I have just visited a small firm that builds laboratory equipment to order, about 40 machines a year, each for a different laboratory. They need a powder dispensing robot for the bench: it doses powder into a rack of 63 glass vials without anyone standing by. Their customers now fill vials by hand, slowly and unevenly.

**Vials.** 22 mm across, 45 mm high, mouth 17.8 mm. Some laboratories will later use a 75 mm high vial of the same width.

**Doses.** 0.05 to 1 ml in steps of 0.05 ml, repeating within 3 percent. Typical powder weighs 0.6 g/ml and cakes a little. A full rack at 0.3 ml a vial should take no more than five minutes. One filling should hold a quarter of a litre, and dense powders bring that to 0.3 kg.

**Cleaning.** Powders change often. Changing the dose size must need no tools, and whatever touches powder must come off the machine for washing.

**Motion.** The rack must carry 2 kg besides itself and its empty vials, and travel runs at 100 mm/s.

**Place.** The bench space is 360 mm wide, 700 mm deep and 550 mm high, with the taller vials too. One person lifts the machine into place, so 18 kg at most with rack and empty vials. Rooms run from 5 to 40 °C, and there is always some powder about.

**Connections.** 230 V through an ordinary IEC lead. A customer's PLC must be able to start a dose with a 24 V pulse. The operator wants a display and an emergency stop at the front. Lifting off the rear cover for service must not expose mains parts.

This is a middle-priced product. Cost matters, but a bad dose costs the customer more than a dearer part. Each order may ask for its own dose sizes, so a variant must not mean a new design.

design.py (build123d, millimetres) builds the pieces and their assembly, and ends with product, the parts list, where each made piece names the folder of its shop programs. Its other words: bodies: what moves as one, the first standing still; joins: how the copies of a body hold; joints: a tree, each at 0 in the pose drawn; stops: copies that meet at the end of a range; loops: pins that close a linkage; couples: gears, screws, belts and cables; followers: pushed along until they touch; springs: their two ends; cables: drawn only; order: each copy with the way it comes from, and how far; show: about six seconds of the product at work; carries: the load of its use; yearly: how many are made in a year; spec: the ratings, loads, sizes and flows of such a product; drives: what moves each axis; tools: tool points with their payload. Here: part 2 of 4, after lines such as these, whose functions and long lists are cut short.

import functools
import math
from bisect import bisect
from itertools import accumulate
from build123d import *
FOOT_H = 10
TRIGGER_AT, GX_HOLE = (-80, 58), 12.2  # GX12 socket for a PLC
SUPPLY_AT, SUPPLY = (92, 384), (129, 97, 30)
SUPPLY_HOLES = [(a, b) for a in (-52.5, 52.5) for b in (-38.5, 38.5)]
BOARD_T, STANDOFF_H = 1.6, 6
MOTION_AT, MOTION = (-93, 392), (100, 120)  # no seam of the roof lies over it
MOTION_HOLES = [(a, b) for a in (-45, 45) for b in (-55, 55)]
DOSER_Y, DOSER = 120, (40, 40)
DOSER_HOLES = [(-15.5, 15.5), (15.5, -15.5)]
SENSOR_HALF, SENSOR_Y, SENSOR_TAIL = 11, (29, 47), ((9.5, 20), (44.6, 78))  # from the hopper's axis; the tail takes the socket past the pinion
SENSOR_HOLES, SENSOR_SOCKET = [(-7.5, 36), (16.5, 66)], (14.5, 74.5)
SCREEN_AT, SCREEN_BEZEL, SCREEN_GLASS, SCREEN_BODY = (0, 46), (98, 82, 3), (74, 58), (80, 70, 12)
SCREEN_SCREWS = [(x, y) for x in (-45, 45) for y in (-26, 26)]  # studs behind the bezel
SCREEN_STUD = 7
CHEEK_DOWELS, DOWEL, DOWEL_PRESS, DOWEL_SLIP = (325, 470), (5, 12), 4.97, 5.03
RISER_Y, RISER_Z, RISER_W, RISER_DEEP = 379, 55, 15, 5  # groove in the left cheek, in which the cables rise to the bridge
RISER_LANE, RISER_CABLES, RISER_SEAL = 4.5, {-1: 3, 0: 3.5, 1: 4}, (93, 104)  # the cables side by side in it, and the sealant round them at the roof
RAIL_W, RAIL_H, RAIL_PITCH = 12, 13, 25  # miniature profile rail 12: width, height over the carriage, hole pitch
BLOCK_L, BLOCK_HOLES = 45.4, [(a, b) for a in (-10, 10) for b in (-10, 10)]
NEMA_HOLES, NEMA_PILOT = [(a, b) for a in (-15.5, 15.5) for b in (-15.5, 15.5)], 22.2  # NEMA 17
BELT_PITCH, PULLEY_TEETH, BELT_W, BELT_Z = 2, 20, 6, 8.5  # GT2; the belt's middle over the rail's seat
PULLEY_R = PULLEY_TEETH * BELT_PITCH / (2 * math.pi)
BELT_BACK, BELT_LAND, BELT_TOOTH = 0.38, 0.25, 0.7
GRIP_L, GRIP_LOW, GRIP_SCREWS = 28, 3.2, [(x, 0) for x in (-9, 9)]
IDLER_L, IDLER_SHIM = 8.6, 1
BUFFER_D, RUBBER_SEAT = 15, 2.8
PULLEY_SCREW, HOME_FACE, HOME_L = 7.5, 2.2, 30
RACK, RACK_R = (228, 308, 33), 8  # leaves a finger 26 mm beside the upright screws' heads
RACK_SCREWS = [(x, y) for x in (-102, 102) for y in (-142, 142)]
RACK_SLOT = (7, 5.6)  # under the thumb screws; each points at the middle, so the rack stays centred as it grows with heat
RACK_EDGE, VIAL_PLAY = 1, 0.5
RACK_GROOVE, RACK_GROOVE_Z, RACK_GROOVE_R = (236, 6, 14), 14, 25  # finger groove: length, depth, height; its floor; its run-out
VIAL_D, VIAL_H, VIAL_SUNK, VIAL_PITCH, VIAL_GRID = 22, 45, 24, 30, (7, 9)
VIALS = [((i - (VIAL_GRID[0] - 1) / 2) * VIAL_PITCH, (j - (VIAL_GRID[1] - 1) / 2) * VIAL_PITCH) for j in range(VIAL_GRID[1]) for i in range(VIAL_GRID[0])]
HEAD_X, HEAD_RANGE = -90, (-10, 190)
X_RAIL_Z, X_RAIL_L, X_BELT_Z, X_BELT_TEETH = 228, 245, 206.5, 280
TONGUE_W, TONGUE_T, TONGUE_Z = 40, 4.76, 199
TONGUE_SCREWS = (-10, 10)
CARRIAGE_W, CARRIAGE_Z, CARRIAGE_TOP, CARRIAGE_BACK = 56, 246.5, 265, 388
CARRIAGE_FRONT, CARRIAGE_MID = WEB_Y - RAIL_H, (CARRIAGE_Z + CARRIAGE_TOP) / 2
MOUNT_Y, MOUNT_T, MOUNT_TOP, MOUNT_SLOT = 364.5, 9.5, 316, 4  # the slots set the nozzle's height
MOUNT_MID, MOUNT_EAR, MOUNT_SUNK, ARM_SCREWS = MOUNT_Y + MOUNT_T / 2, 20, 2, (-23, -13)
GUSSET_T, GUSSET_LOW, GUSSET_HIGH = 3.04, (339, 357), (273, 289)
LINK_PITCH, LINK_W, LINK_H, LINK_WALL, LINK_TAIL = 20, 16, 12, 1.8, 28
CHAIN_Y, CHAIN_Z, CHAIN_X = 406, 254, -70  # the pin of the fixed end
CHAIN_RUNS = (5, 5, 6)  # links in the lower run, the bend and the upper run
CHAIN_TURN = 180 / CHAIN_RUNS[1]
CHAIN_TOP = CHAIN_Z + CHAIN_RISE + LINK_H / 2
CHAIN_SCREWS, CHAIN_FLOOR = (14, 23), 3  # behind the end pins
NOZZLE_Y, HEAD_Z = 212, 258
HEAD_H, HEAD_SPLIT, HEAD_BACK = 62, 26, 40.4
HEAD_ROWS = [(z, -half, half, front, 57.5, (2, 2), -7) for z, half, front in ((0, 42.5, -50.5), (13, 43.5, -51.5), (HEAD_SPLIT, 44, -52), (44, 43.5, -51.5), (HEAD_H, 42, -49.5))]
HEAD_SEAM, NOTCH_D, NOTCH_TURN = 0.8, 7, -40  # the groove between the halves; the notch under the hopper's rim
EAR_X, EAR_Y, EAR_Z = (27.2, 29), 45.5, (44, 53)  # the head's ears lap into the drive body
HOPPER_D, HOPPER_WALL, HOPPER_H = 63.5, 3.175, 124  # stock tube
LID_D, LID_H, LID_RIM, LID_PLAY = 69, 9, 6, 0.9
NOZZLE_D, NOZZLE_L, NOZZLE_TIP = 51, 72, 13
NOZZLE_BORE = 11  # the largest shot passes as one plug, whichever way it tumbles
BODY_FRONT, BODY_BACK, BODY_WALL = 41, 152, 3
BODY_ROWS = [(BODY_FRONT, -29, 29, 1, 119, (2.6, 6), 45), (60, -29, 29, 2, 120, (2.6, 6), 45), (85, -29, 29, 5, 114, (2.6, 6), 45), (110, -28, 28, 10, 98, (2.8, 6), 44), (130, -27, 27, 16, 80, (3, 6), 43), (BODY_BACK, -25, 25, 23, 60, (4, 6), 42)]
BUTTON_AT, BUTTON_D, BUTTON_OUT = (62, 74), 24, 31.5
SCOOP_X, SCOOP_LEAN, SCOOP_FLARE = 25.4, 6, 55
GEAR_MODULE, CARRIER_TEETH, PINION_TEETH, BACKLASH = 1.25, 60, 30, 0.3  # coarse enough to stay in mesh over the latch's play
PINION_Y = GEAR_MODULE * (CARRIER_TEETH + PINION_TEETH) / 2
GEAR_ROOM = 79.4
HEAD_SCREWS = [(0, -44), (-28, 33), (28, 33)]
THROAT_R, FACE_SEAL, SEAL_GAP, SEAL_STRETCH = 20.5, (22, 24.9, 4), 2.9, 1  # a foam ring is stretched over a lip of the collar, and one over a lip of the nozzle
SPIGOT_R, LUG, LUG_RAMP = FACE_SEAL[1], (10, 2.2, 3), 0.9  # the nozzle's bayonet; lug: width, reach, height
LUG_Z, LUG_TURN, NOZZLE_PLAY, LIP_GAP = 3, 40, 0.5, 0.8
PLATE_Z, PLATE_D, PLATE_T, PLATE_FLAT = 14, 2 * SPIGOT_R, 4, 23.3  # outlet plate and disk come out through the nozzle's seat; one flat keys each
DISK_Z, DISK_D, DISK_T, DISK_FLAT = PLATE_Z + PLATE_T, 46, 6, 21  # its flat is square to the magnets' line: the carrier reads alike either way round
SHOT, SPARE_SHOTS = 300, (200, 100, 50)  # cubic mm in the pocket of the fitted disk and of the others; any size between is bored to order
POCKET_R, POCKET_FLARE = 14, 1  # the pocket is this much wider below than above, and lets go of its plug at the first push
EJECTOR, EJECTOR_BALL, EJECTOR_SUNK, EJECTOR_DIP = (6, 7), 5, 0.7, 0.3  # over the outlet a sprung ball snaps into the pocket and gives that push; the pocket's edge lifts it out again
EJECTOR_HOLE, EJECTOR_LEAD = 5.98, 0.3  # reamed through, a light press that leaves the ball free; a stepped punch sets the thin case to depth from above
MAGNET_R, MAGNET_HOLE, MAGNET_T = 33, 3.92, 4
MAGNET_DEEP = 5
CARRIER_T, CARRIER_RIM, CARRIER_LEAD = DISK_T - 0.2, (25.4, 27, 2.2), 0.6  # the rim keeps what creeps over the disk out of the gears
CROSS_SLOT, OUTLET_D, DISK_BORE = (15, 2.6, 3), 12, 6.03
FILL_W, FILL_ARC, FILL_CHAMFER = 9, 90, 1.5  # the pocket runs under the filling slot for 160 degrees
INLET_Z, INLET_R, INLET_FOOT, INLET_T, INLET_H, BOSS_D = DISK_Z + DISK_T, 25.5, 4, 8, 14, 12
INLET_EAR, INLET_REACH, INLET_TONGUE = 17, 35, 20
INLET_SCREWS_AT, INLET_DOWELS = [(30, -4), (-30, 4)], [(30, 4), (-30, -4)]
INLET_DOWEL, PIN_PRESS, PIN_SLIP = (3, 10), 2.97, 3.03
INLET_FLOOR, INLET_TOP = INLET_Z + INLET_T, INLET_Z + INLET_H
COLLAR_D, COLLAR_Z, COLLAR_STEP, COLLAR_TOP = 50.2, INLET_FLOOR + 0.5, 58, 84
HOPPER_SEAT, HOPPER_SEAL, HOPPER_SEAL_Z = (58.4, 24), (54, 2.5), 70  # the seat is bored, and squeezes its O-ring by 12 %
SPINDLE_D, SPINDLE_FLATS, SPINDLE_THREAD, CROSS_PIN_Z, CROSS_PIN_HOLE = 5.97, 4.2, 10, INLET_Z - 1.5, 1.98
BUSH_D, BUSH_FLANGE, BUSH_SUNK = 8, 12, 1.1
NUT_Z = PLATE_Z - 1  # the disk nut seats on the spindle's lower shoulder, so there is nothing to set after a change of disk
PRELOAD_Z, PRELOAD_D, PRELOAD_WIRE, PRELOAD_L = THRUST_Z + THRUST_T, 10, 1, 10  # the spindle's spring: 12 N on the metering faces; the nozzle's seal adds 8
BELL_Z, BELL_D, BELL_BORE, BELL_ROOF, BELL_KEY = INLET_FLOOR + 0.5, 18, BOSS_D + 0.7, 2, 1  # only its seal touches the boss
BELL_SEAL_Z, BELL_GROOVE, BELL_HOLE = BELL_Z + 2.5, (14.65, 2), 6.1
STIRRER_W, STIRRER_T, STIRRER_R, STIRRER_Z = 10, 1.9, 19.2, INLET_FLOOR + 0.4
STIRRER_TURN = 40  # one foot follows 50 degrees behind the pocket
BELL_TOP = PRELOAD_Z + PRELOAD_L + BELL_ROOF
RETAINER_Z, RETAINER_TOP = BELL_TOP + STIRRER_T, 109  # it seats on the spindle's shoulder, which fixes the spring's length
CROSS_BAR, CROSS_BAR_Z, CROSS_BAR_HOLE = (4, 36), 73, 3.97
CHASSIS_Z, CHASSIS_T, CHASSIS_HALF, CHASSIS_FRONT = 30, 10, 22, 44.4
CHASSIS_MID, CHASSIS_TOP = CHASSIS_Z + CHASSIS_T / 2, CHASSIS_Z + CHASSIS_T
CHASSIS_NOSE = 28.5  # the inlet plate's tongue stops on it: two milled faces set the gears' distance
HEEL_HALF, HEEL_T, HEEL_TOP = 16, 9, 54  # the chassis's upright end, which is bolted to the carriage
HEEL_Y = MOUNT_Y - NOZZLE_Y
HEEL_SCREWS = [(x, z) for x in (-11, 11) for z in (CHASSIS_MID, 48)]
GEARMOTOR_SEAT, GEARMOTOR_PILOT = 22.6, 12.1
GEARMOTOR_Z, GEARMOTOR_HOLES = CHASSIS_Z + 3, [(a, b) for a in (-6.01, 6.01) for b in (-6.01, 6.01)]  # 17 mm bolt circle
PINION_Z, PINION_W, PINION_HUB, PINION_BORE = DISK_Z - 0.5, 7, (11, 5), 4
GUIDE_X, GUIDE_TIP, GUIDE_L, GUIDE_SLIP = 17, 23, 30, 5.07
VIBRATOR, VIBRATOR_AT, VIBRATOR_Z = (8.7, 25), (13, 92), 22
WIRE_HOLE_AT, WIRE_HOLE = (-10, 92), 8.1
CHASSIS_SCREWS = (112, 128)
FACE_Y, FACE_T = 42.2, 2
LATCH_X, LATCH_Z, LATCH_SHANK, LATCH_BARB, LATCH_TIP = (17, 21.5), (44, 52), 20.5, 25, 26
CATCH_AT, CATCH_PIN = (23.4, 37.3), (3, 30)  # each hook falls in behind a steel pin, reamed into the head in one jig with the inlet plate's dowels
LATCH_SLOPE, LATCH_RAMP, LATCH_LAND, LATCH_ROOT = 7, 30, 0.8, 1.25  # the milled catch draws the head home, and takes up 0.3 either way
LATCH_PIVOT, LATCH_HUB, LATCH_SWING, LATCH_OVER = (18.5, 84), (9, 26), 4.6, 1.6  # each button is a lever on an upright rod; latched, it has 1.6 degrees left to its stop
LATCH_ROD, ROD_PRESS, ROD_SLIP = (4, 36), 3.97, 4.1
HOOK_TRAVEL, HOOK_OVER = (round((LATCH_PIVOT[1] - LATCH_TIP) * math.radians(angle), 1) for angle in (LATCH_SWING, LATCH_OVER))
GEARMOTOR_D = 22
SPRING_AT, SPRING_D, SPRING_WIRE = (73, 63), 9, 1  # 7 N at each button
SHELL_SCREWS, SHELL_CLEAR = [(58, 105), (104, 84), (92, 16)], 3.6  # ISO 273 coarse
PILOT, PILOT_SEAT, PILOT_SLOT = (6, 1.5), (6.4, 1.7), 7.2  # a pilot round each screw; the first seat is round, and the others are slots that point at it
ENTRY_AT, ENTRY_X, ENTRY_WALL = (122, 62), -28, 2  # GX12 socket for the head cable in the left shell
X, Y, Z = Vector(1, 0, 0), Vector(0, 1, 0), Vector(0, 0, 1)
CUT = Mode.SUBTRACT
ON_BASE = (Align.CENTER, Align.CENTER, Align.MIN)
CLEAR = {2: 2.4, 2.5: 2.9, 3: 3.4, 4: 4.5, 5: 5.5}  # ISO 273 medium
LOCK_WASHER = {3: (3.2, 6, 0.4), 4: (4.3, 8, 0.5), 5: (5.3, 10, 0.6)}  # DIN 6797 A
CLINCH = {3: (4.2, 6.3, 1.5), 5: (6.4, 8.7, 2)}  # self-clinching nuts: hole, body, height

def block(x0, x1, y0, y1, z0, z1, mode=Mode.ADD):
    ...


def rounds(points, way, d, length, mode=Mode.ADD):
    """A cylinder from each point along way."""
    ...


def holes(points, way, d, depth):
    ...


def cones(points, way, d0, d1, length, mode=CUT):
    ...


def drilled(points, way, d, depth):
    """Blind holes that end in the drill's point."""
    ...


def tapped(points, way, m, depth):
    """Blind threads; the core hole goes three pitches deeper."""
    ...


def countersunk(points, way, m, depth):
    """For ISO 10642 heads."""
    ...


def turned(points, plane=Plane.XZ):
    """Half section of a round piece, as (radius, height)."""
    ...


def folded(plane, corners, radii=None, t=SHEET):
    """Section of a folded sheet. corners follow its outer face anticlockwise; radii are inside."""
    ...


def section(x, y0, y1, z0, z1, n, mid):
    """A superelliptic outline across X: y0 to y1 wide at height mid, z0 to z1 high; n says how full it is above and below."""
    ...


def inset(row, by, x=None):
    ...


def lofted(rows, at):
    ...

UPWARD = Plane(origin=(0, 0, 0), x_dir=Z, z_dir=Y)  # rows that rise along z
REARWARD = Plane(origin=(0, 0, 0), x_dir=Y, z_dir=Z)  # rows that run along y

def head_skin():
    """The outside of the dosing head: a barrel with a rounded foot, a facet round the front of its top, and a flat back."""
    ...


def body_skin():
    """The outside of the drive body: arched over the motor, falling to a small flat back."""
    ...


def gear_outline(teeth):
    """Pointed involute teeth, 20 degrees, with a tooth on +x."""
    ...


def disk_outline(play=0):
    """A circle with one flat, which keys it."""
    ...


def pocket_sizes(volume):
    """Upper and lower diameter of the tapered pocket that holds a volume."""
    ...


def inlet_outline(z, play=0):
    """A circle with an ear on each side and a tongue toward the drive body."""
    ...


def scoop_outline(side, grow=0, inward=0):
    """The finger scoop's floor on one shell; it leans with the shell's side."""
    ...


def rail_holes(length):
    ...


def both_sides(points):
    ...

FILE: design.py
def make_rack():
    long, deep, high = RACK_GROOVE
    run_out = math.sqrt(RACK_GROOVE_R**2 - (RACK_GROOVE_R - deep) ** 2)
    with BuildPart() as rack:
        with BuildSketch():
            RectangleRounded(RACK[0], RACK[1], RACK_R)
        extrude(amount=RACK[2])
        chamfer(rack.edges().group_by(Axis.Z)[-1], RACK_EDGE)
        with BuildSketch(Plane.XY.offset(RACK_GROOVE_Z)):
            with Locations(*both_sides([(RACK[0] / 2 - deep + RACK_GROOVE_R, 0)])):
                SlotCenterToCenter(long - 2 * run_out, 2 * RACK_GROOVE_R, rotation=90)
        extrude(amount=high, mode=CUT)
        holes([(x, y, RACK[2]) for x, y in VIALS], -Z, VIAL_D + VIAL_PLAY, VIAL_SUNK)
        with BuildSketch():
            for x, y in RACK_SCREWS:
                with Locations((x, y)):
                    SlotOverall(*RACK_SLOT, rotation=math.degrees(math.atan2(y, x)))
        extrude(amount=RACK[2], mode=CUT)
    return rack.part


# Bridge carriage


def tongue_screws():
    """On the rail's carriage, the belt grip and the carriage block, from the rail's middle."""
    return BLOCK_HOLES, [(x, X_BELT_Z - X_RAIL_Z + y) for x, y in GRIP_SCREWS], [(x, CARRIAGE_MID - X_RAIL_Z) for x in TONGUE_SCREWS]


def make_carriage_tongue():
    """Reaches up through the slot behind the beam's front cover."""
    on_rail, on_grip, on_block = tongue_screws()
    with BuildPart() as tongue:
        with BuildSketch() as outline:
            side = [(TONGUE_W / 2, TONGUE_Z), (TONGUE_W / 2, CARRIAGE_Z), (CARRIAGE_W / 2, CARRIAGE_Z), (CARRIAGE_W / 2, CARRIAGE_TOP)]
            Polygon(*[(x, z - X_RAIL_Z) for x, z in side], *[(-x, z - X_RAIL_Z) for x, z in side[::-1]], align=None)
            fillet([v for v in outline.vertices() if abs(v.X) < CARRIAGE_W / 2 - 1], 3)
        extrude(amount=TONGUE_T)
        countersunk([(x, y, TONGUE_T) for x, y in on_rail + on_grip], -Z, 3, TONGUE_T)
        countersunk([(x, y, TONGUE_T) for x, y in on_block], -Z, 4, TONGUE_T)
    return tongue.part


def make_carriage_block():
    half, high = CARRIAGE_W / 2, CARRIAGE_TOP - CARRIAGE_Z
    with BuildPart() as carriage:
        block(-half, half, 0, CARRIAGE_BACK - CARRIAGE_FRONT, -high / 2, high / 2)
        block(-half, half, MOUNT_Y - CARRIAGE_FRONT - 0.03, MOUNT_Y + MOUNT_T - CARRIAGE_FRONT + 0.03, high / 2 - MOUNT_SUNK, high / 2, CUT)  # seat of the mounting plate
        tapped([(x, 0, 0) for x in TONGUE_SCREWS], Y, 4, 9)
        for side in (-1, 1):
            tapped([(side * half, y - CARRIAGE_FRONT, 0) for y in GUSSET_LOW], X * -side, 4, 8)
    return carriage.part


def make_gusset():
    """Drawn from the mounting plate's middle and the carriage block's top."""
    front = GUSSET_LOW[0] - 7 - MOUNT_MID
    low, top = CARRIAGE_Z - CARRIAGE_TOP, GUSSET_HIGH[1] + 6 - CARRIAGE_TOP
    with BuildPart() as gusset:
        with BuildSketch() as outline:
            Polygon((front, low), (6, low), (6, top), (-6, top), (-6, 12), (front, -1), align=None)
            fillet(outline.vertices(), 2)
            with Locations(*[(y - MOUNT_MID, z - CARRIAGE_TOP) for y, z in gusset_screws()]):
                Circle(CLEAR[4] / 2, mode=CUT)
        extrude(amount=GUSSET_T)
    return gusset.part


def gusset_screws():
    return [(y, CARRIAGE_MID) for y in GUSSET_LOW] + [(MOUNT_MID, z) for z in GUSSET_HIGH]


def make_mounting_plate():
    """Stands in the carriage block's groove; the ear carries the chain's moving end."""
    half, top, ear = CARRIAGE_W / 2, MOUNT_TOP - CARRIAGE_TOP, CHAIN_TOP - CARRIAGE_TOP
    with BuildPart() as plate:
        with BuildSketch() as outline:
            Polygon((-half, -MOUNT_SUNK), (half, -MOUNT_SUNK), (half, top - 7), (half - 7, top), (MOUNT_EAR - half, top), (MOUNT_EAR - half, ear), (-half, ear), align=None)
            fillet(outline.vertices().sort_by_distance((MOUNT_EAR - half, top))[0], 5)
            with Locations(*[(x, HEAD_Z + z - CARRIAGE_TOP) for x, z in HEEL_SCREWS]):
                SlotCenterToCenter(MOUNT_SLOT, CLEAR[4], rotation=90, mode=CUT)
        extrude(amount=MOUNT_T / 2, both=True)
        for side in (-1, 1):
            tapped([(side * half, z - CARRIAGE_TOP, 0) for z in GUSSET_HIGH], X * -side, 4, 8)
        tapped([(x, ear, 0) for x in ARM_SCREWS], -Y, 3, 6)
    return plate.part


def chain_pins():
    """Each pin of the cable chain, with the heading of the link that follows it."""
    lower, bend, upper = CHAIN_RUNS
    at, pins = Vector(CHAIN_X, CHAIN_Y, CHAIN_Z), []
    for heading in [0] * lower + [(k + 0.5) * CHAIN_TURN for k in range(bend)] + [180] * (upper + 1):
        pins.append((at, heading))
        at += Vector(math.cos(math.radians(heading)), 0, math.sin(math.radians(heading))) * LINK_PITCH
    return pins


def arm_screws():
    """Into the mounting plate and into the chain's end link, from the plate's middle."""
    return [(x, 0) for x in ARM_SCREWS], [(chain_pins()[-1][0].X - x - HEAD_X, CHAIN_Y - MOUNT_MID) for x in CHAIN_SCREWS]


def make_chain_arm():
    on_plate, on_chain = arm_screws()
    long = CHAIN_Y + LINK_W / 2 - MOUNT_Y + 1
    with BuildPart() as arm:
        with BuildSketch():
            with Locations((sum(ARM_SCREWS) / 2, long / 2 - MOUNT_T / 2 - 1)):
                RectangleRounded(MOUNT_EAR + 3, long, 3)
        extrude(amount=GUSSET_T)
        holes(on_plate, Z, CLEAR[3], GUSSET_T)
        holes(on_chain, Z, 3, GUSSET_T)
    return arm.part


# Drive body. Shells, chassis, face plate and buttons share the dispenser's origin.


@functools.cache
def body_room(wall):
    """The room inside the drive body, behind its front wall."""
    rows, outer = [], [*BODY_ROWS[:-1], inset(BODY_ROWS[-1], 0, BODY_BACK - 4)]
    for k, row in enumerate(outer):
        a, b = outer[max(k - 1, 0)], outer[min(k + 1, len(outer) - 1)]
        x, y0, y1, z0, _, n, mid = inset(row, wall)
        rows.append((x, y0, y1, z0, row[4] - wall * math.hypot(1, (b[4] - a[4]) / (b[0] - a[0])), n, mid))
    with BuildPart() as room:
        add(lofted(rows, REARWARD))
        block(-40, 40, FACE_Y + FACE_T + 1.6, BODY_BACK - 4.2, 0, 130, Mode.INTERSECT)
    return room.part


def face_outline(by, y):
    return Face(REARWARD * section(*inset(BODY_ROWS[0], by, y)))


def shell(side):
    across, flange = X * side, BUTTON_D / 2 + 2
    stop = LATCH_X[1] + (LATCH_PIVOT[1] - BUTTON_AT[0] + flange) * math.radians(LATCH_OVER)
    with BuildPart() as bosses:
        rounds([(0, y, z) for y, z in SHELL_SCREWS], across, 9.5, 35)
        rounds([(side * round(stop, 1), *BUTTON_AT)], across, BUTTON_D + 6, 12)  # stops the button only when the head is off
        extrude(scoop_outline(side, 4.5, 2), amount=8)  # the wall behind the finger scoop
        rounds([(side * CHASSIS_HALF, y, CHASSIS_MID) for y in CHASSIS_SCREWS], across, 9.5, 12)
        add(body_room(1.6), mode=Mode.INTERSECT)
    with BuildPart() as half:
        add(body_skin())
        add(body_room(BODY_WALL), mode=CUT)
        block(0, side * 40, 0, 160, -1, 130, Mode.INTERSECT)
        add(bosses.part)
        extrude(face_outline(3.8, BODY_FRONT - 1), amount=6.5, dir=Y, mode=CUT)
        extrude(face_outline(1.9, FACE_Y - 0.15), amount=FACE_T + 0.3, dir=Y, mode=CUT)  # groove for the face plate
        block(-HEEL_HALF - 0.25, HEEL_HALF + 0.25, HEEL_Y - HEEL_T - 0.3, HEEL_Y, CHASSIS_Z - 0.25, HEEL_TOP + 0.25, CUT)
        extrude(scoop_outline(side), amount=4, taper=-SCOOP_FLARE, mode=CUT)
        holes([(side * 20, BUTTON_AT[0] - 0.3, BUTTON_AT[1])], across, BUTTON_D + 2, 15)  # the button swings a little forward
        block(side * (EAR_X[0] - 0.3), side * 32, BODY_FRONT - 1, EAR_Y + 0.6, EAR_Z[0] - 0.3, EAR_Z[1] + 0.3, CUT)
        if side > 0:
            holes([(0, y, z) for y, z in SHELL_SCREWS], X, 2.3, 11)
            first, *others = map(Vector, SHELL_SCREWS)
            with BuildSketch(Plane.YZ):  # the pilots' seats
                with Locations(first):
                    Circle(PILOT_SEAT[0] / 2)
                with Locations(*[Location(p, math.degrees(math.atan2(p.Y - first.Y, p.X - first.X))) for p in others]):
                    SlotOverall(PILOT_SLOT, PILOT_SEAT[0])
            extrude(amount=PILOT_SEAT[1], mode=CUT)
        else:
            rounds([(0, y, z) for y, z in SHELL_SCREWS], X, *PILOT)
            holes([(2, y, z) for y, z in SHELL_SCREWS], -X, SHELL_CLEAR, 8)
            holes([(-3, y, z) for y, z in SHELL_SCREWS], -X, 6.4, 30)
            holes([(-CHASSIS_HALF, y, CHASSIS_MID) for y in CHASSIS_SCREWS], -X, CLEAR[3], 3)
            holes([(-CHASSIS_HALF - 2.5, y, CHASSIS_MID) for y in CHASSIS_SCREWS], -X, 6.4, 10)
            rounds([(ENTRY_X, *ENTRY_AT)], X, 20, 6.5)
            holes([(ENTRY_X + ENTRY_WALL, *ENTRY_AT)], X, 15.6, 8)
            holes([(ENTRY_X, *ENTRY_AT)], X, GX_HOLE, ENTRY_WALL)
    return half.part


def make_right_shell():
    return shell(1)


def make_left_shell():
    return shell(-1)


def make_face_plate():
    y0, y1 = FACE_Y - 1, FACE_Y + FACE_T + 1
    with BuildPart() as plate:
        extrude(face_outline(2.2, FACE_Y), amount=FACE_T, dir=Y)
        block(-17, 17, y0, y1, PINION_Z - 1, PINION_Z + PINION_W + 1, CUT)
        block(-SENSOR_HALF - 0.4, SENSOR_HALF + 0.4, y0, y1, PINION_Z, CHASSIS_TOP + 0.3, CUT)
        block(-GUIDE_X - 3, GUIDE_X + 3, y0, y1, CHASSIS_Z - 0.3, CHASSIS_TOP + 0.3, CUT)
        for side in (-1, 1):
            block(side * (LATCH_X[0] - HOOK_TRAVEL), side * (LATCH_BARB + 0.4), y0, y1, LATCH_Z[0] - 0.3, LATCH_Z[1] + 0.3, CUT)
    return plate.part


def make_chassis():
    nose = SENSOR_HALF
    side = [(nose, CHASSIS_NOSE), (nose, CHASSIS_FRONT), (CHASSIS_HALF, CHASSIS_FRONT), (CHASSIS_HALF, HEEL_Y - HEEL_T - 8), (HEEL_HALF, HEEL_Y - HEEL_T - 2), (HEEL_HALF, HEEL_Y)]
    with BuildPart() as chassis:
        with BuildSketch(Plane.XY.offset(CHASSIS_Z)) as outline:
            Polygon(*side, *[(-x, y) for x, y in side[::-1]], align=None)
            fillet([v for v in outline.vertices() if abs(abs(v.X) - nose) < 0.01], 3.3)
            fillet([v for v in outline.vertices() if abs(v.Y - HEEL_Y + HEEL_T + 2) < 0.01], 4)
            with Locations((0, DOSER_Y)):
                RectangleRounded(16, 26, 4, mode=CUT)
        extrude(amount=CHASSIS_T)
        block(-HEEL_HALF, HEEL_HALF, HEEL_Y - HEEL_T, HEEL_Y, CHASSIS_TOP, HEEL_TOP)
        holes([(0, PINION_Y, CHASSIS_TOP)], -Z, GEARMOTOR_SEAT, CHASSIS_TOP - GEARMOTOR_Z)
        holes([(0, PINION_Y, CHASSIS_Z)], Z, GEARMOTOR_PILOT, CHASSIS_T)
        holes([(a, PINION_Y + b, CHASSIS_Z) for a, b in GEARMOTOR_HOLES], Z, CLEAR[2.5], CHASSIS_T)
        holes([(*VIBRATOR_AT, CHASSIS_Z)], Z, VIBRATOR[0] + 0.1, CHASSIS_T)
        holes([(*WIRE_HOLE_AT, CHASSIS_Z)], Z, WIRE_HOLE, CHASSIS_T)
        holes([(a, DOSER_Y + b, CHASSIS_Z) for a, b in DOSER_HOLES], Z, 3, CHASSIS_T)
        holes([(-a, b, CHASSIS_Z) for a, b in SENSOR_HOLES], Z, 2, CHASSIS_T)
        holes([(x, y, CHASSIS_Z) for x, y in both_sides([LATCH_PIVOT])], Z, ROD_PRESS, CHASSIS_T)
        holes([(CHASSIS_HALF, VIBRATOR_AT[1], CHASSIS_MID)], -X, 3, CHASSIS_HALF - VIBRATOR_AT[0])
        drilled([(side * GUIDE_X, CHASSIS_FRONT, CHASSIS_MID) for side in (-1, 1)], Y, DOWEL_PRESS, GUIDE_TIP + GUIDE_L - CHASSIS_FRONT + 1)
        tapped([(-CHASSIS_HALF, y, CHASSIS_MID) for y in CHASSIS_SCREWS], X, 3, 6.5)
        tapped([(x, HEEL_Y, z) for x, z in HEEL_SCREWS], -Y, 4, 11)
    return chassis.part


def catch_at(x):
    """Where the hook's sloping catch lies, at a distance from the middle; it touches the catch pin."""
    slope = math.radians(LATCH_SLOPE)
    return CATCH_AT[1] - CATCH_PIN[0] / 2 / math.cos(slope) - (x - CATCH_AT[0]) * math.tan(slope)

def release_button(side):
    """A lever: pivot hub, button and the hook that holds the head, in one."""
    (inner, outer), (x, y), (hub, high), swing = LATCH_X, LATCH_PIVOT, LATCH_HUB, math.radians(LATCH_SWING)
    stop = x - x * math.cos(swing) + (y - PINION_Y) * math.sin(swing) + GEARMOTOR_D / 2
    with BuildPart() as button:
        rounds([(side * outer, *BUTTON_AT)], X * side, BUTTON_D, BUTTON_OUT - outer)
        fillet(button.edges().filter_by(GeomType.CIRCLE).sort_by(Axis.X)[::side][-1], 2.5)
        with BuildSketch(Plane.YZ.offset(side * inner)):
            with Locations(BUTTON_AT):
                Circle(BUTTON_D / 2 + 2)
            Polygon((50, LATCH_Z[0]), (y, LATCH_Z[0]), (y, CHASSIS_TOP + high), (78, CHASSIS_TOP + high), (72, 78), (50, 72), align=None)
        extrude(amount=side * (outer - inner))
        with BuildSketch(Plane.XY.offset(LATCH_Z[0])) as outline:
            crest, root = catch_at(LATCH_BARB) - LATCH_LAND, (LATCH_SHANK, catch_at(LATCH_SHANK))
            tip = LATCH_BARB - (crest - LATCH_TIP) * math.tan(math.radians(LATCH_RAMP))
            hook = [(inner, 51), (inner, LATCH_TIP), (tip, LATCH_TIP), (LATCH_BARB, crest), (LATCH_BARB, catch_at(LATCH_BARB)), root, (LATCH_SHANK, 51)]
            Polygon(*[(side * a, b) for a, b in hook[::side]], align=None)
            fillet(outline.vertices().sort_by_distance((side * root[0], root[1]))[0], LATCH_ROOT)
        extrude(amount=LATCH_Z[1] - LATCH_Z[0])
        rounds([(side * x, y, CHASSIS_TOP)], Z, hub, high)
        holes([(side * x, y, CHASSIS_TOP)], Z, ROD_SLIP, high)
        cones([(side * inner, *SPRING_AT)], X * -side, SPRING_D - 2 * SPRING_WIRE - 0.5, 5, 8, Mode.ADD)  # seats the spring
        rounds([(side * inner, PINION_Y, BUTTON_AT[1])], X * -side, 10, inner - stop)  # stops on the motor, in line with the finger
    return button.part


def make_right_button():
    return release_button(1)


def make_left_button():
    return release_button(-1)


def make_latch_spring():
    return ring(SPRING_D - 2 * SPRING_WIRE, SPRING_D, 0, 2 * LATCH_X[0])


def make_pinion():
    hub, high = PINION_HUB
    with BuildPart() as pinion:
        extrude(gear_outline(PINION_TEETH), amount=PINION_W, dir=Z)
        rounds([(0, 0, PINION_W)], Z, hub, high)
        holes([(0, 0, 0)], Z, PINION_BORE, PINION_W + high)
        holes([(0, 0, PINION_W + high / 2)], X, 3, hub / 2)
    return pinion.part


def board(size, fixings, d):
    with BuildPart() as pcb:
        with BuildSketch():
            RectangleRounded(*size, 2)
        extrude(amount=BOARD_T)
        holes(fixings, Z, d, BOARD_T)
    return pcb.part


def make_motion_board():
    return board(MOTION, MOTION_HOLES, 3.2)


def make_doser_board():
    return board(DOSER, DOSER_HOLES, 3.2)


def make_sensor_board():
    """It hangs under the chassis, parts down; its inner corner is filled with a slant, clear of the motor's screw."""
    (front, back), ((inner, outer), (start, end)) = SENSOR_Y, SENSOR_TAIL
    with BuildPart() as pcb:
        with BuildSketch() as outline:
            Polygon((-SENSOR_HALF, front), (SENSOR_HALF, front), (SENSOR_HALF, start), (outer, start), (outer, end), (inner, end), (inner, back + 2.5), (inner - 2.5, back), (-SENSOR_HALF, back), align=None)
            fillet(outline.vertices(), 1)
        extrude(amount=BOARD_T)
        holes(SENSOR_HOLES, Z, 2.2, BOARD_T)
    return pcb.part


# Dosing head. Its shells and nozzle share the dispenser's origin.


def make_head_base():
    wide, reach, high = LUG
    bore, race = SPIGOT_R + 0.25, SPIGOT_R + reach + 0.3
    with BuildPart() as base:
        add(head_skin())
        block(-60, 60, -60, 60, HEAD_SPLIT - HEAD_SEAM, HEAD_H + 1, CUT)
        extrude(Face(UPWARD * section(*inset(HEAD_ROWS[2], HEAD_SEAM))), amount=HEAD_SEAM, dir=-Z)
        block(-60, 60, HEAD_BACK, 70, 0, HEAD_H, CUT)
        revolve(turned([(0, -1), (bore + 0.8, -1), (bore + 0.8, 0), (bore, 1.4), (bore, DISK_Z - 1), (MAGNET_R + 1, DISK_Z - 1), (MAGNET_R + 1, 9),
                        (GEAR_ROOM / 2 - 1, 9), (GEAR_ROOM / 2 - 1, DISK_Z - 2), (GEAR_ROOM / 2, DISK_Z - 2), (GEAR_ROOM / 2, HEAD_SPLIT + 1), (0, HEAD_SPLIT + 1)]), Axis.Z, mode=CUT)
        with BuildSketch(Plane.XY.offset(LUG_Z)):  # the lugs' races, whose ends stop them
            for turn in (0, LUG_TURN / 2, LUG_TURN):
                Rectangle(3 * race, wide + 0.2, rotation=turn)
            Circle(race, mode=Mode.INTERSECT)
        extrude(amount=high + NOZZLE_PLAY + 0.3, mode=CUT)
        with BuildSketch(Plane.XY.offset(-1)):  # their way in
            Rectangle(3 * race, wide + 0.8, rotation=LUG_TURN)
            Circle(race - 0.05, mode=Mode.INTERSECT)
        extrude(amount=LUG_Z + 1.5, mode=CUT)
        block(-15, 15, 30, HEAD_BACK + 1, DISK_Z - 2, HEAD_SPLIT + 1, CUT)  # the pinion reaches in here
        block(-10, 10, -bore - 1, -PLATE_FLAT - 0.25, PLATE_Z, DISK_Z - 1)  # keys the outlet plate
        holes([(x, y, 0) for x, y in HEAD_SCREWS], Z, CLEAR[3], HEAD_SPLIT)
        holes([(x, y, -1) for x, y in HEAD_SCREWS], Z, 6.2, 7)
    return base.part


def make_head_top():
    back, rim = HEAD_BACK + 1, CARRIER_RIM[1] + 0.6
    with BuildPart() as top:
        add(head_skin())
        block(-60, 60, -60, 60, -1, HEAD_SPLIT, CUT)
        with BuildSketch(Plane.XY.offset(HEAD_SPLIT)):  # pilot in the base
            Circle(GEAR_ROOM / 2 - 0.25)
            Circle(GEAR_ROOM / 2 - 2.25, mode=CUT)
        extrude(amount=-1.5)
        with BuildSketch(Plane.XY.offset(HEAD_SPLIT)):  # cored out ahead of the inlet plate's ears
            Circle(GEAR_ROOM / 2 - 3)
            Circle(rim + 2, mode=CUT)
            with Locations((0, -INLET_EAR / 2 - 4.5)):
                Rectangle(100, 60, align=(Align.CENTER, Align.MIN), mode=CUT)
        extrude(amount=26, mode=CUT)
        holes([(0, 0, HEAD_SPLIT)], Z, 2 * rim, 1)  # for the carrier's rim
        extrude(inlet_outline(HEAD_SPLIT, 0.4), amount=INLET_FLOOR - HEAD_SPLIT, mode=CUT)
        holes([(x, y, INLET_FLOOR) for x, y in INLET_SCREWS_AT], Z, 4, 7)
        drilled([(x, y, INLET_FLOOR) for x, y in INLET_DOWELS], Z, PIN_PRESS, INLET_DOWEL[1] - INLET_T + INLET_FOOT + 1)
        holes([(0, 0, HEAD_SPLIT)], Z, COLLAR_D + 0.2, HEAD_H)
        holes([(0, 0, COLLAR_STEP)], Z, HOPPER_SEAT[0] + 0.1, HEAD_H)
        holes([(0, 0, HEAD_H + 0.5)], X.rotate(Axis.Z, NOTCH_TURN), NOTCH_D, 50)
        holes([(x, y, HEAD_SPLIT) for x, y in HEAD_SCREWS], Z, 4, 7)
        block(-15, 15, 26, back, 20, HEAD_SPLIT, CUT)
        block(-SENSOR_HALF - 0.6, SENSOR_HALF + 0.6, INLET_R - 3, back, 20, INLET_FLOOR, CUT)
        block(-SENSOR_HALF - 0.6, SENSOR_HALF + 0.6, CHASSIS_NOSE - 0.5, back, CHASSIS_Z, CHASSIS_TOP + 0.5, CUT)  # clear of the chassis's nose
        for side in (-1, 1):
            drilled([(side * GUIDE_X, HEAD_BACK, CHASSIS_MID)], -Y, GUIDE_SLIP, HEAD_BACK - GUIDE_TIP + 0.5)
            cones([(side * GUIDE_X, HEAD_BACK, CHASSIS_MID)], -Y, GUIDE_SLIP + 1.6, GUIDE_SLIP, 0.8)
            block(side * EAR_X[0], side * EAR_X[1], HEAD_BACK - 2, EAR_Y, *EAR_Z)
            block(side * (LATCH_X[0] - HOOK_TRAVEL - 0.6), side * (LATCH_BARB + HOOK_OVER + 0.3), LATCH_TIP - 1, back, LATCH_Z[0] - 0.5, LATCH_Z[1] + 0.5, CUT)  # the hook's pocket
            drilled([(side * CATCH_AT[0], CATCH_AT[1], HEAD_SPLIT)], Z, PIN_PRESS, CATCH_PIN[1] + 0.5)
    return top.part


def seal_groove(r, root, z, width):
    """Corners of an O-ring groove in a rising outline."""
    return [(r, z - width / 2), (root, z - width / 2), (root, z + width / 2), (r, z + width / 2)]


def make_face_seal():
    """Closed-cell silicone foam, drawn free."""
    return ring(2 * FACE_SEAL[0] - SEAL_STRETCH, 2 * FACE_SEAL[1] - SEAL_STRETCH, 0, FACE_SEAL[2])


def make_nozzle():
    """Its seal bears on the outlet plate and presses the lugs down on their races; the shoulder stands free."""
    wide, reach, high = LUG
    r, lip, seat, top = SPIGOT_R, FACE_SEAL[0], PLATE_Z - SEAL_GAP, PLATE_Z - LIP_GAP
    with BuildPart() as lug:  # with a ramp at its leading end
        with BuildSketch(Plane.YZ.offset(r - 2)):
            Polygon((-wide / 2, LUG_Z + LUG_RAMP), (0, LUG_Z), (wide / 2, LUG_Z), (wide / 2, LUG_Z + high), (-wide / 2, LUG_Z + high), align=None)
        extrude(amount=reach + 2)
        rounds([(0, 0)], Z, 2 * (r + reach), seat, Mode.INTERSECT)
    with BuildPart() as nozzle:
        revolve(turned([(NOZZLE_BORE / 2, -NOZZLE_L), (NOZZLE_TIP / 2, -NOZZLE_L), (NOZZLE_TIP / 2 + 0.8, 2 - NOZZLE_L), (NOZZLE_D / 2, -NOZZLE_PLAY), (r, -NOZZLE_PLAY), (r, seat), (lip, seat),
                        (lip, top - 0.5), (lip - 0.5, top), (THROAT_R, top), (THROAT_R, -3), (NOZZLE_BORE / 2, 2 - NOZZLE_L)]), Axis.Z)
        with PolarLocations(0, 2):
            add(lug.part)
    return nozzle.part


def make_outlet_plate():
    """It floats on the spindle, and the disk nut draws it up against the disk."""
    with BuildPart() as plate:
        Cylinder(PLATE_D / 2, PLATE_T, align=ON_BASE)
        block(-PLATE_D / 2, PLATE_D / 2, -PLATE_D, -PLATE_FLAT, 0, PLATE_T, CUT)
        holes([(0, 0)], Z, BUSH_D, PLATE_T)
        holes([(0, POCKET_R)], Z, OUTLET_D, PLATE_T)
    return plate.part


def dosing_disk(volume):
    """It goes home only with its slot upward, so the pocket always widens toward the outlet."""
    upper, lower = pocket_sizes(volume)
    with BuildPart() as disk:
        extrude(disk_outline(), amount=DISK_T)
        holes([(0, 0)], Z, DISK_BORE, DISK_T)
        cones([(0, -POCKET_R)], Z, lower, upper, DISK_T)
        with BuildSketch(Plane.XY.offset(DISK_T)):
            SlotOverall(*CROSS_SLOT[:2], rotation=STIRRER_TURN)  # drives the spindle's cross pin
        extrude(amount=-CROSS_SLOT[2], mode=CUT)
    return disk.part


def make_dosing_disk():
    return dosing_disk(SHOT)


def make_medium_disk():
    return dosing_disk(SPARE_SHOTS[0])


def make_small_disk():
    return dosing_disk(SPARE_SHOTS[1])


def make_fine_disk():
    return dosing_disk(SPARE_SHOTS[2])


def make_carrier():
    """The ring gear that turns the disk. One magnet lies north up and marks fill, the other south up and marks drop."""
    inner, outer, high = CARRIER_RIM
    with BuildPart() as carrier:
        extrude(gear_outline(CARRIER_TEETH), amount=CARRIER_T, dir=Z)
        rounds([(0, 0, CARRIER_T)], Z, 2 * outer, high)  # it also keeps the carrier round the inlet plate's foot while the disk is out
        holes([(0, 0, CARRIER_T)], Z, 2 * inner, high)
        extrude(disk_outline(0.05), amount=CARRIER_T, mode=CUT)
        chamfer(carrier.faces().sort_by(Axis.Z)[0].inner_wires()[0].edges(), CARRIER_LEAD)
        holes([(0, side * MAGNET_R) for side in (-1, 1)], Z, MAGNET_HOLE, MAGNET_DEEP)
    return carrier.part


def make_inlet_plate():
    """The hopper's floor, of polished steel. It carries the spindle, and the bell's seal runs on its boss. The stirrer sweeps the powder into its slot, whose end levels the pocket."""
    with BuildPart() as plate:
        rounds([(0, 0)], Z, PLATE_D, INLET_FOOT)
        extrude(inlet_outline(INLET_FOOT), amount=INLET_T - INLET_FOOT)
        revolve(turned([(0, INLET_T), (BOSS_D / 2, INLET_T), (BOSS_D / 2, INLET_H - 1.2), (BOSS_D / 2 - 0.4, INLET_H), (0, INLET_H)]), Axis.Z)  # with a lead-in for the seal
        with BuildSketch():
            SlotArc(Edge.make_circle(POCKET_R, start_angle=270 - FILL_ARC / 2, end_angle=270 + FILL_ARC / 2), FILL_W)
        extrude(amount=INLET_T, mode=CUT)
        chamfer(plate.edges(Select.LAST).filter_by_position(Axis.Z, INLET_T, INLET_T), FILL_CHAMFER)
        holes([(0, 0)], Z, BUSH_D, INLET_H)
        holes([(0, 0)], Z, BUSH_FLANGE + 0.2, BUSH_SUNK)
        holes([(0, POCKET_R)], Z, EJECTOR_HOLE, INLET_T)
        cones([(0, POCKET_R, INLET_T)], -Z, EJECTOR_HOLE + 2 * EJECTOR_LEAD, EJECTOR_HOLE, EJECTOR_LEAD)
        holes(INLET_SCREWS_AT, Z, CLEAR[3], INLET_T)
        holes(INLET_DOWELS, Z, PIN_SLIP, INLET_T)
    return plate.part


SPINDLE_SHOULDER, THREAD_RELIEF = RETAINER_Z - NUT_Z, 2


def make_spindle():
    """z = 0 is the shoulder for the disk nut."""
    r, shoulder = SPINDLE_D / 2, SPINDLE_SHOULDER
    stub = [(r, 0), (1.5, 0), (1.5, THREAD_RELIEF), (2, THREAD_RELIEF), (2, SPINDLE_THREAD - 0.5), (1.5, SPINDLE_THREAD), (0, SPINDLE_THREAD)]
    with BuildPart() as spindle:
        revolve(turned([*((x, -z) for x, z in stub[::-1]), *((x, shoulder + z) for x, z in stub)]), Axis.Z)
        for side in (-1, 1):
            block(-r, r, side * SPINDLE_FLATS / 2, side * 5, shoulder - STIRRER_T - 1, shoulder, CUT)
        holes([(-5, 0, CROSS_PIN_Z - NUT_Z)], X, CROSS_PIN_HOLE, 10)
    return spindle.part


def make_spindle_spring():
    return ring(PRELOAD_D - 2 * PRELOAD_WIRE, PRELOAD_D, 0, PRELOAD_L)


def make_bell():
    """Shuts spring, thrust washer and bush off from the powder."""
    r, bore, roof, top = BELL_D / 2, BELL_BORE / 2, PRELOAD_Z + PRELOAD_L - BELL_Z, BELL_TOP - BELL_Z
    groove = seal_groove(bore, BELL_GROOVE[0] / 2, BELL_SEAL_Z - BELL_Z, BELL_GROOVE[1])
    with BuildPart() as bell:
        revolve(turned([(bore + 0.5, 0), (r, 0), (r, top + BELL_KEY), (BELL_HOLE / 2, top + BELL_KEY), (BELL_HOLE / 2, roof), (bore, roof), *groove[::-1], (bore, 0.5)]), Axis.Z)
        block(-r, r, -STIRRER_W / 2 - 0.1, STIRRER_W / 2 + 0.1, top, top + BELL_KEY, CUT)
    return bell.part


STIRRER_FOLD = Plane.XZ, [(side * x, z) for side in (1, -1) for x, z in [(BELL_D / 2 + 0.6, 0), (STIRRER_R, 0), (STIRRER_R, RETAINER_Z - STIRRER_Z)][::side]], [STIRRER_T] * 4


def make_stirrer():
    """A loop of strip."""
    with BuildPart() as stirrer:
        extrude(folded(*STIRRER_FOLD, STIRRER_T), amount=STIRRER_W / 2, both=True)
        with BuildSketch(Plane.XY.offset(BELL_TOP - STIRRER_Z)):
            Circle(SPINDLE_D / 2 + 0.1)
            Rectangle(STIRRER_W, SPINDLE_FLATS + 0.2, mode=Mode.INTERSECT)
        extrude(amount=STIRRER_T, mode=CUT)
    return stirrer.part


def make_retainer():
    """Screwed home by its cross bar, which also breaks bridges in the funnel; the powder's drag tightens it."""
    top = RETAINER_TOP - RETAINER_Z
    with BuildPart() as retainer:
        revolve(turned([(0, 0), (6, 0), (6, 6), (4, 10), (4, top - 0.5), (3.5, top), (0, top)]), Axis.Z)
        tapped([(0, 0, 0)], Z, 4, SPINDLE_THREAD + 1.5)
        holes([(0, -5, CROSS_BAR_Z - RETAINER_Z)], Y, CROSS_BAR_HOLE, 10)
    return retainer.part


def make_collar():
    """The funnel between hopper and inlet plate; its lip hangs free over the plate."""
    r, lip, seat = HOPPER_SEAT[0] / 2 - 0.15, FACE_SEAL[0], INLET_FLOOR + SEAL_GAP
    outline = [(THROAT_R, COLLAR_Z), (lip - 0.5, COLLAR_Z), (lip, COLLAR_Z + 0.5), (lip, seat), (COLLAR_D / 2, seat), (COLLAR_D / 2, COLLAR_STEP), (r, COLLAR_STEP), *seal_groove(r, HOPPER_SEAL[0] / 2, HOPPER_SEAL_Z, 3.15),
               (r, COLLAR_TOP - 1.5), (r - 0.6, COLLAR_TOP), (r - 1.4, COLLAR_TOP), (THROAT_R, COLLAR_STEP)]
    with BuildPart() as collar:
        revolve(turned([(x, z - COLLAR_Z) for x, z in outline]), Axis.Z)
    return collar.part


def make_hopper():
    seat, deep = HOPPER_SEAT
    with BuildPart() as hopper:
        Cylinder(HOPPER_D / 2, HOPPER_H, align=ON_BASE)
        holes([(0, 0)], Z, HOPPER_D - 2 * HOPPER_WALL, HOPPER_H)
        holes([(0, 0)], Z, seat, deep)
        cones([(0, 0)], Z, seat + 1.2, seat, 1.5)  # lead-in for the seal
    return hopper.part


def make_lid():
    with BuildPart() as lid:
        Cylinder(LID_D / 2, LID_H, align=ON_BASE)
        fillet(lid.edges().group_by(Axis.Z)[-1], 2)
        holes([(0, 0)], Z, HOPPER_D + LID_PLAY, LID_RIM)
    return lid.part


# Bought parts


def shank(m, length, start=0):
    revolve(turned([(0, -length), (0.38 * m, -length), (m / 2, 0.12 * m - length), (m / 2, -start), (0, -start)]), Axis.Z)


def hexagon(across, z0, z1, mode=Mode.ADD):
    with BuildSketch(Plane.XY.offset(z0)) as outline:
        RegularPolygon(across / 2, 6, major_radius=False)
    extrude(outline.sketch, amount=z1 - z0, mode=mode)


@functools.cache
def cap_screw(m, length):
    """ISO 4762"""
    head, key = {2: (3.8, 1.5), 2.5: (4.5, 2), 3: (5.5, 2.5), 4: (7, 3), 5: (8.5, 4)}[m]
    with BuildPart() as screw:
        revolve(turned([(0, 0), (head / 2, 0), (head / 2, 0.9 * m), (0.45 * head, m), (0, m)]), Axis.Z)
        shank(m, length)
        hexagon(key, 0.45 * m, m, CUT)
    return screw.part


@functools.cache
def button_screw(m, length):
    """ISO 7380"""
    head, high = 1.9 * m, 0.55 * m
    with BuildPart() as screw:
        with BuildSketch(Plane.XZ):
            with BuildLine():
                Polyline((0.25 * head, high), (0, high), (0, 0), (head / 2, 0), (head / 2, 0.15 * high))
                RadiusArc((head / 2, 0.15 * high), (0.25 * head, high), -0.6 * head)
            make_face()
        revolve()
        shank(m, length)
        hexagon((m + 1) / 2, 0.35 * high, high, CUT)
    return screw.part


@functools.cache
def flat_screw(m, length):
    """ISO 10642"""
    with BuildPart() as screw:
        cones([(0, 0)], -Z, 2.24 * m, m, 0.62 * m, Mode.ADD)
        shank(m, length, 0.62 * m)
        hexagon((m + 1) / 2, -0.44 * m, 0, CUT)
    return screw.part


@functools.cache
def set_screw(m, length):
    """ISO 4026"""
    with BuildPart() as screw:
        shank(m, length)
        hexagon(m / 2, -0.5 * m, 0, CUT)
    return screw.part


def make_tapping_screw():
    with BuildPart() as screw:
        revolve(turned([(0, -13), (0.3, -13), (1.45, -10.7), (1.45, 0), (2.75, 0), (2.75, 1.4), (1.8, 2.4), (0, 2.4)]), Axis.Z)
        block(-1.4, 1.4, -0.35, 0.35, 1.1, 2.4, CUT)
        block(-0.35, 0.35, -1.4, 1.4, 1.1, 2.4, CUT)
    return screw.part


def knurled_head(d, z0, z1):
    with BuildPart() as head:
        rounds([(0, 0, z0)], Z, d, z1 - z0)
        chamfer(head.edges().filter_by(GeomType.CIRCLE), 0.5)
        with Locations((0, 0, z0)), PolarLocations(d / 2, 36):
            Box(0.6, 0.6, z1 - z0, rotation=(0, 0, 45), align=ON_BASE, mode=CUT)
    return head.part


def knurled_screw(length, d, high):
    """M5"""
    with BuildPart() as screw:
        add(knurled_head(d, 0, high))
        shank(5, length)
    return screw.part


DISK_NUT_H = 9.2


def make_disk_nut():
    """DIN 466, M4; z = 0 is its collar's face."""
    with BuildPart() as part:
        add(knurled_head(16, 5.2, DISK_NUT_H))
        rounds([(0, 0)], Z, 8, 5.2)
        holes([(0, 0)], Z, 4, DISK_NUT_H)
    return part.part


def make_ejector_case():
    """z = 0 is its mouth, whose lip keeps the ball in."""
    (d, long), r = EJECTOR, EJECTOR_BALL / 2
    centre = r - EJECTOR_DIP - EJECTOR_SUNK
    with BuildPart() as case:
        rounds([(0, 0)], Z, d, long)
        holes([(0, 0, centre)], Z, EJECTOR_BALL + 0.04, long - centre - 0.4)
        with Locations((0, 0, centre)):
            Sphere(r + 0.02, arc_size2=0, align=None, mode=CUT)
    return case.part


def make_ejector_ball():
    with BuildPart() as ball:
        Sphere(EJECTOR_BALL / 2)
    return ball.part


def make_cable_seal():
    """Sealant, which fills the left cheek's groove round the three cables."""
    with BuildPart() as seal:
        Box(RISER_DEEP, RISER_W, RISER_SEAL[1] - RISER_SEAL[0], align=ON_BASE)
        for lane, d in RISER_CABLES.items():
            holes([(0, lane * RISER_LANE)], Z, d, RISER_SEAL[1] - RISER_SEAL[0])
    return seal.part


@functools.cache
def ring(bore, outside, z0, z1):
    """Washers, spacers and inserts."""
    with BuildPart() as part:
        revolve(turned([(bore / 2, z0), (outside / 2, z0), (outside / 2, z1), (bore / 2, z1)]), Axis.Z)
    return part.part


@functools.cache
def nut(m, across, high):
    with BuildPart() as part:
        hexagon(across, 0, high)
        holes([(0, 0)], Z, m, high)
    return part.part


@functools.cache
def pin(d, length):
    """Dowel pins and disc magnets."""
    with BuildPart() as part:
        Cylinder(d / 2, length, align=ON_BASE)
        chamfer(part.edges().filter_by(GeomType.CIRCLE), min(0.1 * d, 0.1 * length))
    return part.part


def o_ring(bore, cord):
    with BuildPart() as part:
        Torus((bore + cord) / 2, cord / 2)
    return part.part


@functools.cache
def make_clinch_nut(m=3):
    hole, body, high = CLINCH[m]
    with BuildPart() as part:
        revolve(turned([(m / 2, -0.9), (hole / 2, -0.9), (hole / 2, 0), (body / 2, 0), (body / 2, high), (m / 2, high)]), Axis.Z)
    return part.part


@functools.cache
def standoff(high):
    with BuildPart() as part:
        hexagon(5.5, 0, high)
        shank(3, 6)
        holes([(0, 0, high)], -Z, 3, min(high - 1, 7))
    return part.part


@functools.cache
def rubber_foot(d, low, hole, sink):
    with BuildPart() as foot:
        revolve(turned([(hole / 2, 0), (hole / 2, -RUBBER_SEAT), (sink / 2, -RUBBER_SEAT), (sink / 2, -FOOT_H), (low / 2, -FOOT_H), (d / 2, 0)]), Axis.Z)
    return foot.part


@functools.cache
def lock_washer(m):
    """Its teeth bite through the paint."""
    bore, outside, thick = LOCK_WASHER[m]
    with BuildPart() as washer:
        add(ring(bore, outside, 0, thick))
        with PolarLocations(outside / 2, 8):
            Box(outside / 4, outside / 8, 2, mode=CUT)
    return washer.part


def make_wire_bush():
    with BuildPart() as bush:
        revolve(turned([(3, -CHASSIS_T), (4, -CHASSIS_T), (4, 0), (6, 0), (6, 1), (3, 1)]), Axis.Z)
    return bush.part


def make_earth_stud():
    with BuildPart() as stud:
        revolve(turned([(0, 0), (2, 0), (2, 9.52), (1.55, 10), (0, 10)]), Axis.Z)
    return stud.part


def make_flanged_bush():
    with BuildPart() as bush:
        revolve(turned([(3, -3), (3.7, -3), (4, -2.5), (4, 0), (6, 0), (6, 1), (3, 1)]), Axis.Z)
    return bush.part


def rail_section(play):
    w, waist, high = RAIL_W / 2 + play, 5 + play, 8 + play
    side = [(w, -play), (w, 3.6), (waist, 4.6), (waist, 5.4), (w, 6.4), (w, high)]
    with BuildSketch(Plane.YZ) as outline:
        Polygon(*side, *[(-y, z) for y, z in side[::-1]], align=None)
    return outline.sketch


def profile_rail(length):
    with BuildPart() as rail:
        extrude(rail_section(0), amount=length / 2, both=True)
        holes([(x, 0, 8) for x in rail_holes(length)], -Z, 3.5, 8)
        holes([(x, 0, 8) for x in rail_holes(length)], -Z, 6, 4.5)
    return rail.part


@functools.cache
def make_rail_carriage():
    with BuildPart() as carriage:
        block(-16.2, 16.2, -13.5, 13.5, 3, RAIL_H)
        block(-BLOCK_L / 2, BLOCK_L / 2, -13.1, 13.1, 3, RAIL_H - 0.5)  # end caps with wipers
        extrude(rail_section(0.05), amount=BLOCK_L / 2, both=True, mode=CUT)
        holes([(a, b, RAIL_H) for a, b in BLOCK_HOLES], -Z, 3, 3.5)
        holes([(a, b, RAIL_H) for a, b in BLOCK_HOLES], -Z, 2.5, 4.5)
    return carriage.part


@functools.cache
def make_stepper_motor():
    with BuildPart() as motor:
        for top, low, corner in ((0, -8, 4.5), (-8, -31, 6), (-31, -40, 4.5)):
            with BuildSketch(Plane.XY.offset(top)) as outline:
                Rectangle(42.3, 42.3)
                chamfer(outline.vertices(), corner)
            extrude(amount=low - top)
        rounds([(0, 0)], Z, 22, 2)
        holes([(0, 0, 2)], -Z, 5.1, 30)
        holes(NEMA_HOLES, -Z, 3, 4.5)
        block(-8, 8, -27, -21, -39, -32)  # keyed socket for the lead
    return motor.part


@functools.cache
def make_stepper_shaft():
    with BuildPart() as shaft:
        rounds([(0, 0, -27.9)], Z, 5, 51.9)
        chamfer(shaft.edges().group_by(Axis.Z)[-1], 0.3)
        block(-3, 3, 2, 3, 9, 24, CUT)
    return shaft.part


def toothed_rim(z):
    with BuildSketch(Plane.XY.offset(z)) as rim:
        Circle(PULLEY_R - BELT_LAND)
        with PolarLocations(PULLEY_R - BELT_LAND, PULLEY_TEETH):
            Rectangle(1.5, 1.25, mode=CUT)
    return rim.sketch


@functools.cache
def make_pulley():
    """z = 0 is the belt's middle; the hub lies above it."""
    with BuildPart() as pulley:
        extrude(toothed_rim(-3.5), amount=7)
        rounds([(0, 0, -4.5)], Z, 16, 1)
        rounds([(0, 0, 3.5)], Z, 16, 8)
        holes([(0, 0, -5)], Z, 5, 17)
        holes([(0, 0, PULLEY_SCREW)], Y, 3, 8)
    return pulley.part


@functools.cache
def make_idler_wheel():
    with BuildPart() as wheel:
        extrude(toothed_rim(-3.5), amount=7)
        rounds([(0, 0, -IDLER_L / 2), (0, 0, 3.5)], Z, 18, IDLER_L / 2 - 3.5)
        holes([(0, 0, -5)], Z, 7.1, 10)
    return wheel.part


def timing_belt(teeth):
    """Endless, round a pulley at the origin and one on +x."""
    span, r = (teeth - PULLEY_TEETH) * BELT_PITCH / 2, PULLEY_R

    def on_loop(s, depth):
        turn, s = divmod(s, span + math.pi * r)
        angle = max(s - span, 0) / r
        x, y = min(s, span) + (r - depth) * math.sin(angle), (r - depth) * math.cos(angle)
        return (span - x, -y, -BELT_W / 2) if turn % 2 else (x, y, -BELT_W / 2)

    tooth = [(-0.6, BELT_LAND), (-0.35, BELT_LAND + BELT_TOOTH), (0.35, BELT_LAND + BELT_TOOTH), (0.6, BELT_LAND)]
    with BuildSketch(Plane.XY.offset(-BELT_W / 2)) as back:
        with Locations((span / 2, 0)):
            SlotCenterToCenter(span, 2 * (r + BELT_BACK))
    with BuildPart() as belt:
        extrude(Face(back.sketch.face().outer_wire(), [Wire.make_polygon([on_loop(k * BELT_PITCH + u, depth) for k in range(teeth) for u, depth in tooth])]), amount=BELT_W, dir=Z)
    return belt.part


def make_home_sensor():
    """z = 0 is its sensing face."""
    with BuildPart() as sensor:
        revolve(turned([(0, 0), (0, -HOME_L), (1.8, -HOME_L), (1.8, 4 - HOME_L), (2.5, 4 - HOME_L), (2.5, 0)]), Axis.Z)
    return sensor.part


def link_plates(x0, x1, eye, outer):
    """Side plates of a chain link, rounded about the pin at eye."""
    y = LINK_W / 2 - (0 if outer else LINK_WALL + 0.2)
    for side in (-1, 1):
        block(x0, x1, side * (y - LINK_WALL), side * y, -LINK_H / 2, LINK_H / 2)
        rounds([(eye, side * y, 0)], Y * -side, LINK_H, LINK_WALL)
        if outer:
            holes([(eye, side * y, 0)], Y * -side, 4.2, LINK_WALL)
        else:
            rounds([(eye, side * y, 0)], Y * side, 4, LINK_WALL + 0.1)


def link_frame(x0, x1, floor):
    block(x0, x1, -LINK_W / 2, LINK_W / 2, -LINK_H / 2, LINK_H / 2)
    block(x0, x1, 2 * LINK_WALL + 0.2 - LINK_W / 2, LINK_W / 2 - 2 * LINK_WALL - 0.2, floor - LINK_H / 2, LINK_H / 2 - 1.5, CUT)


def make_chain_link():
    clear = LINK_H / 2 + 0.5
    with BuildPart() as link:
        link_frame(clear, LINK_PITCH - clear, 1.5)
        link_plates(0, clear, 0, False)
        link_plates(LINK_PITCH - clear, LINK_PITCH, LINK_PITCH, True)
    return link.part


def chain_end(way):
    """Open over its screws."""
    clear, half = way * (LINK_H / 2 + 0.5), LINK_W / 2 - 2 * LINK_WALL - 0.2
    with BuildPart() as end:
        link_frame(clear, way * LINK_TAIL, CHAIN_FLOOR)
        link_plates(0, clear, 0, way < 0)
        block(clear + 3 * way, way * LINK_TAIL, -half, half, 0, LINK_H, CUT)
        countersunk([(way * x, 0, CHAIN_FLOOR - LINK_H / 2) for x in CHAIN_SCREWS], -Z, 3, CHAIN_FLOOR)
    return end.part


def make_screen():
    with BuildPart() as screen:
        with BuildSketch():
            RectangleRounded(SCREEN_BEZEL[0], SCREEN_BEZEL[1], 3)
        extrude(amount=SCREEN_BEZEL[2])
        chamfer(screen.edges().group_by(Axis.Z)[-1], 1)
        Box(*SCREEN_BODY, align=(Align.CENTER, Align.CENTER, Align.MAX))
        with Locations((0, 0, SCREEN_BEZEL[2])):
            Box(*SCREEN_GLASS, 4, mode=CUT)
        rounds(SCREEN_SCREWS, -Z, 3, SCREEN_STUD)
        block(-8, 8, 10, 16, -SCREEN_BODY[2] - 6, -SCREEN_BODY[2])  # keyed socket
    return screen.part


def make_screen_glass():
    with BuildPart() as glass:
        Box(*SCREEN_GLASS, 1.2, align=ON_BASE)
    return glass.part


def make_stop_body():
    with BuildPart() as body:
        revolve(turned([(0, -9.5), (8, -9.5), (8, 0), (10, 0), (10, 4), (9, 5), (6.7, 5), (6.7, -5), (0, -5)]), Axis.Z)
    return body.part


def make_stop_head():
    with BuildPart() as head:
        rounds([(0, 0, 10)], Z, 30, 13)
        fillet(head.edges().group_by(Axis.Z)[-1], 6)
        fillet(head.edges().group_by(Axis.Z)[0], 1.5)
        rounds([(0, 0, -1)], Z, 13.2, 12)
    return head.part


def make_stop_contacts():
    with BuildPart() as contacts:
        block(-8.9, 8.9, -8.9, 8.9, -28, -9.5)
        with Locations((0, 0, -31)), GridLocations(8.8, 13.3, 2, 2):
            Box(2.8, 0.5, 6)
    return contacts.part

def supply_terminal(k):
    """From L, N and earth to the two minus and two plus screws."""
    return Vector(SUPPLY[0] / 2 - 8.5, 9.5 * k - 40.75, 19.5)


def make_power_supply():
    long, wide, high = SUPPLY
    with BuildPart() as supply:
        block(-long / 2, long / 2 - 17, -wide / 2, wide / 2, 0, high)
        block(-long / 2, long / 2, -wide / 2, wide / 2, 0, 3)
        block(long / 2 - 17, long / 2 - 2, -46.25, 21.75, 0, 17)
        for k in range(8):
            y = supply_terminal(k - 0.5).Y
            block(long / 2 - 17, long / 2 - 2, y - 0.75, y + 0.75, 0, 25)
        rounds([supply_terminal(k) for k in range(7)], -Z, 6.6, 2.5)
        with Locations((-8.5, 0, high)), GridLocations(8, 0, 12, 1):
            Box(4, 76, 2, mode=CUT)  # vents
        holes(SUPPLY_HOLES, Z, 3, 2.5)
    return supply.part


INLET_TABS = {"live": (-7, -15.5), "neutral": (7, -15.5), "earth": (0, -11.5), "live in": (-4, 10.5), "neutral in": (4, 10.5), "live out": (-4, 17.5), "neutral out": (4, 17.5)}
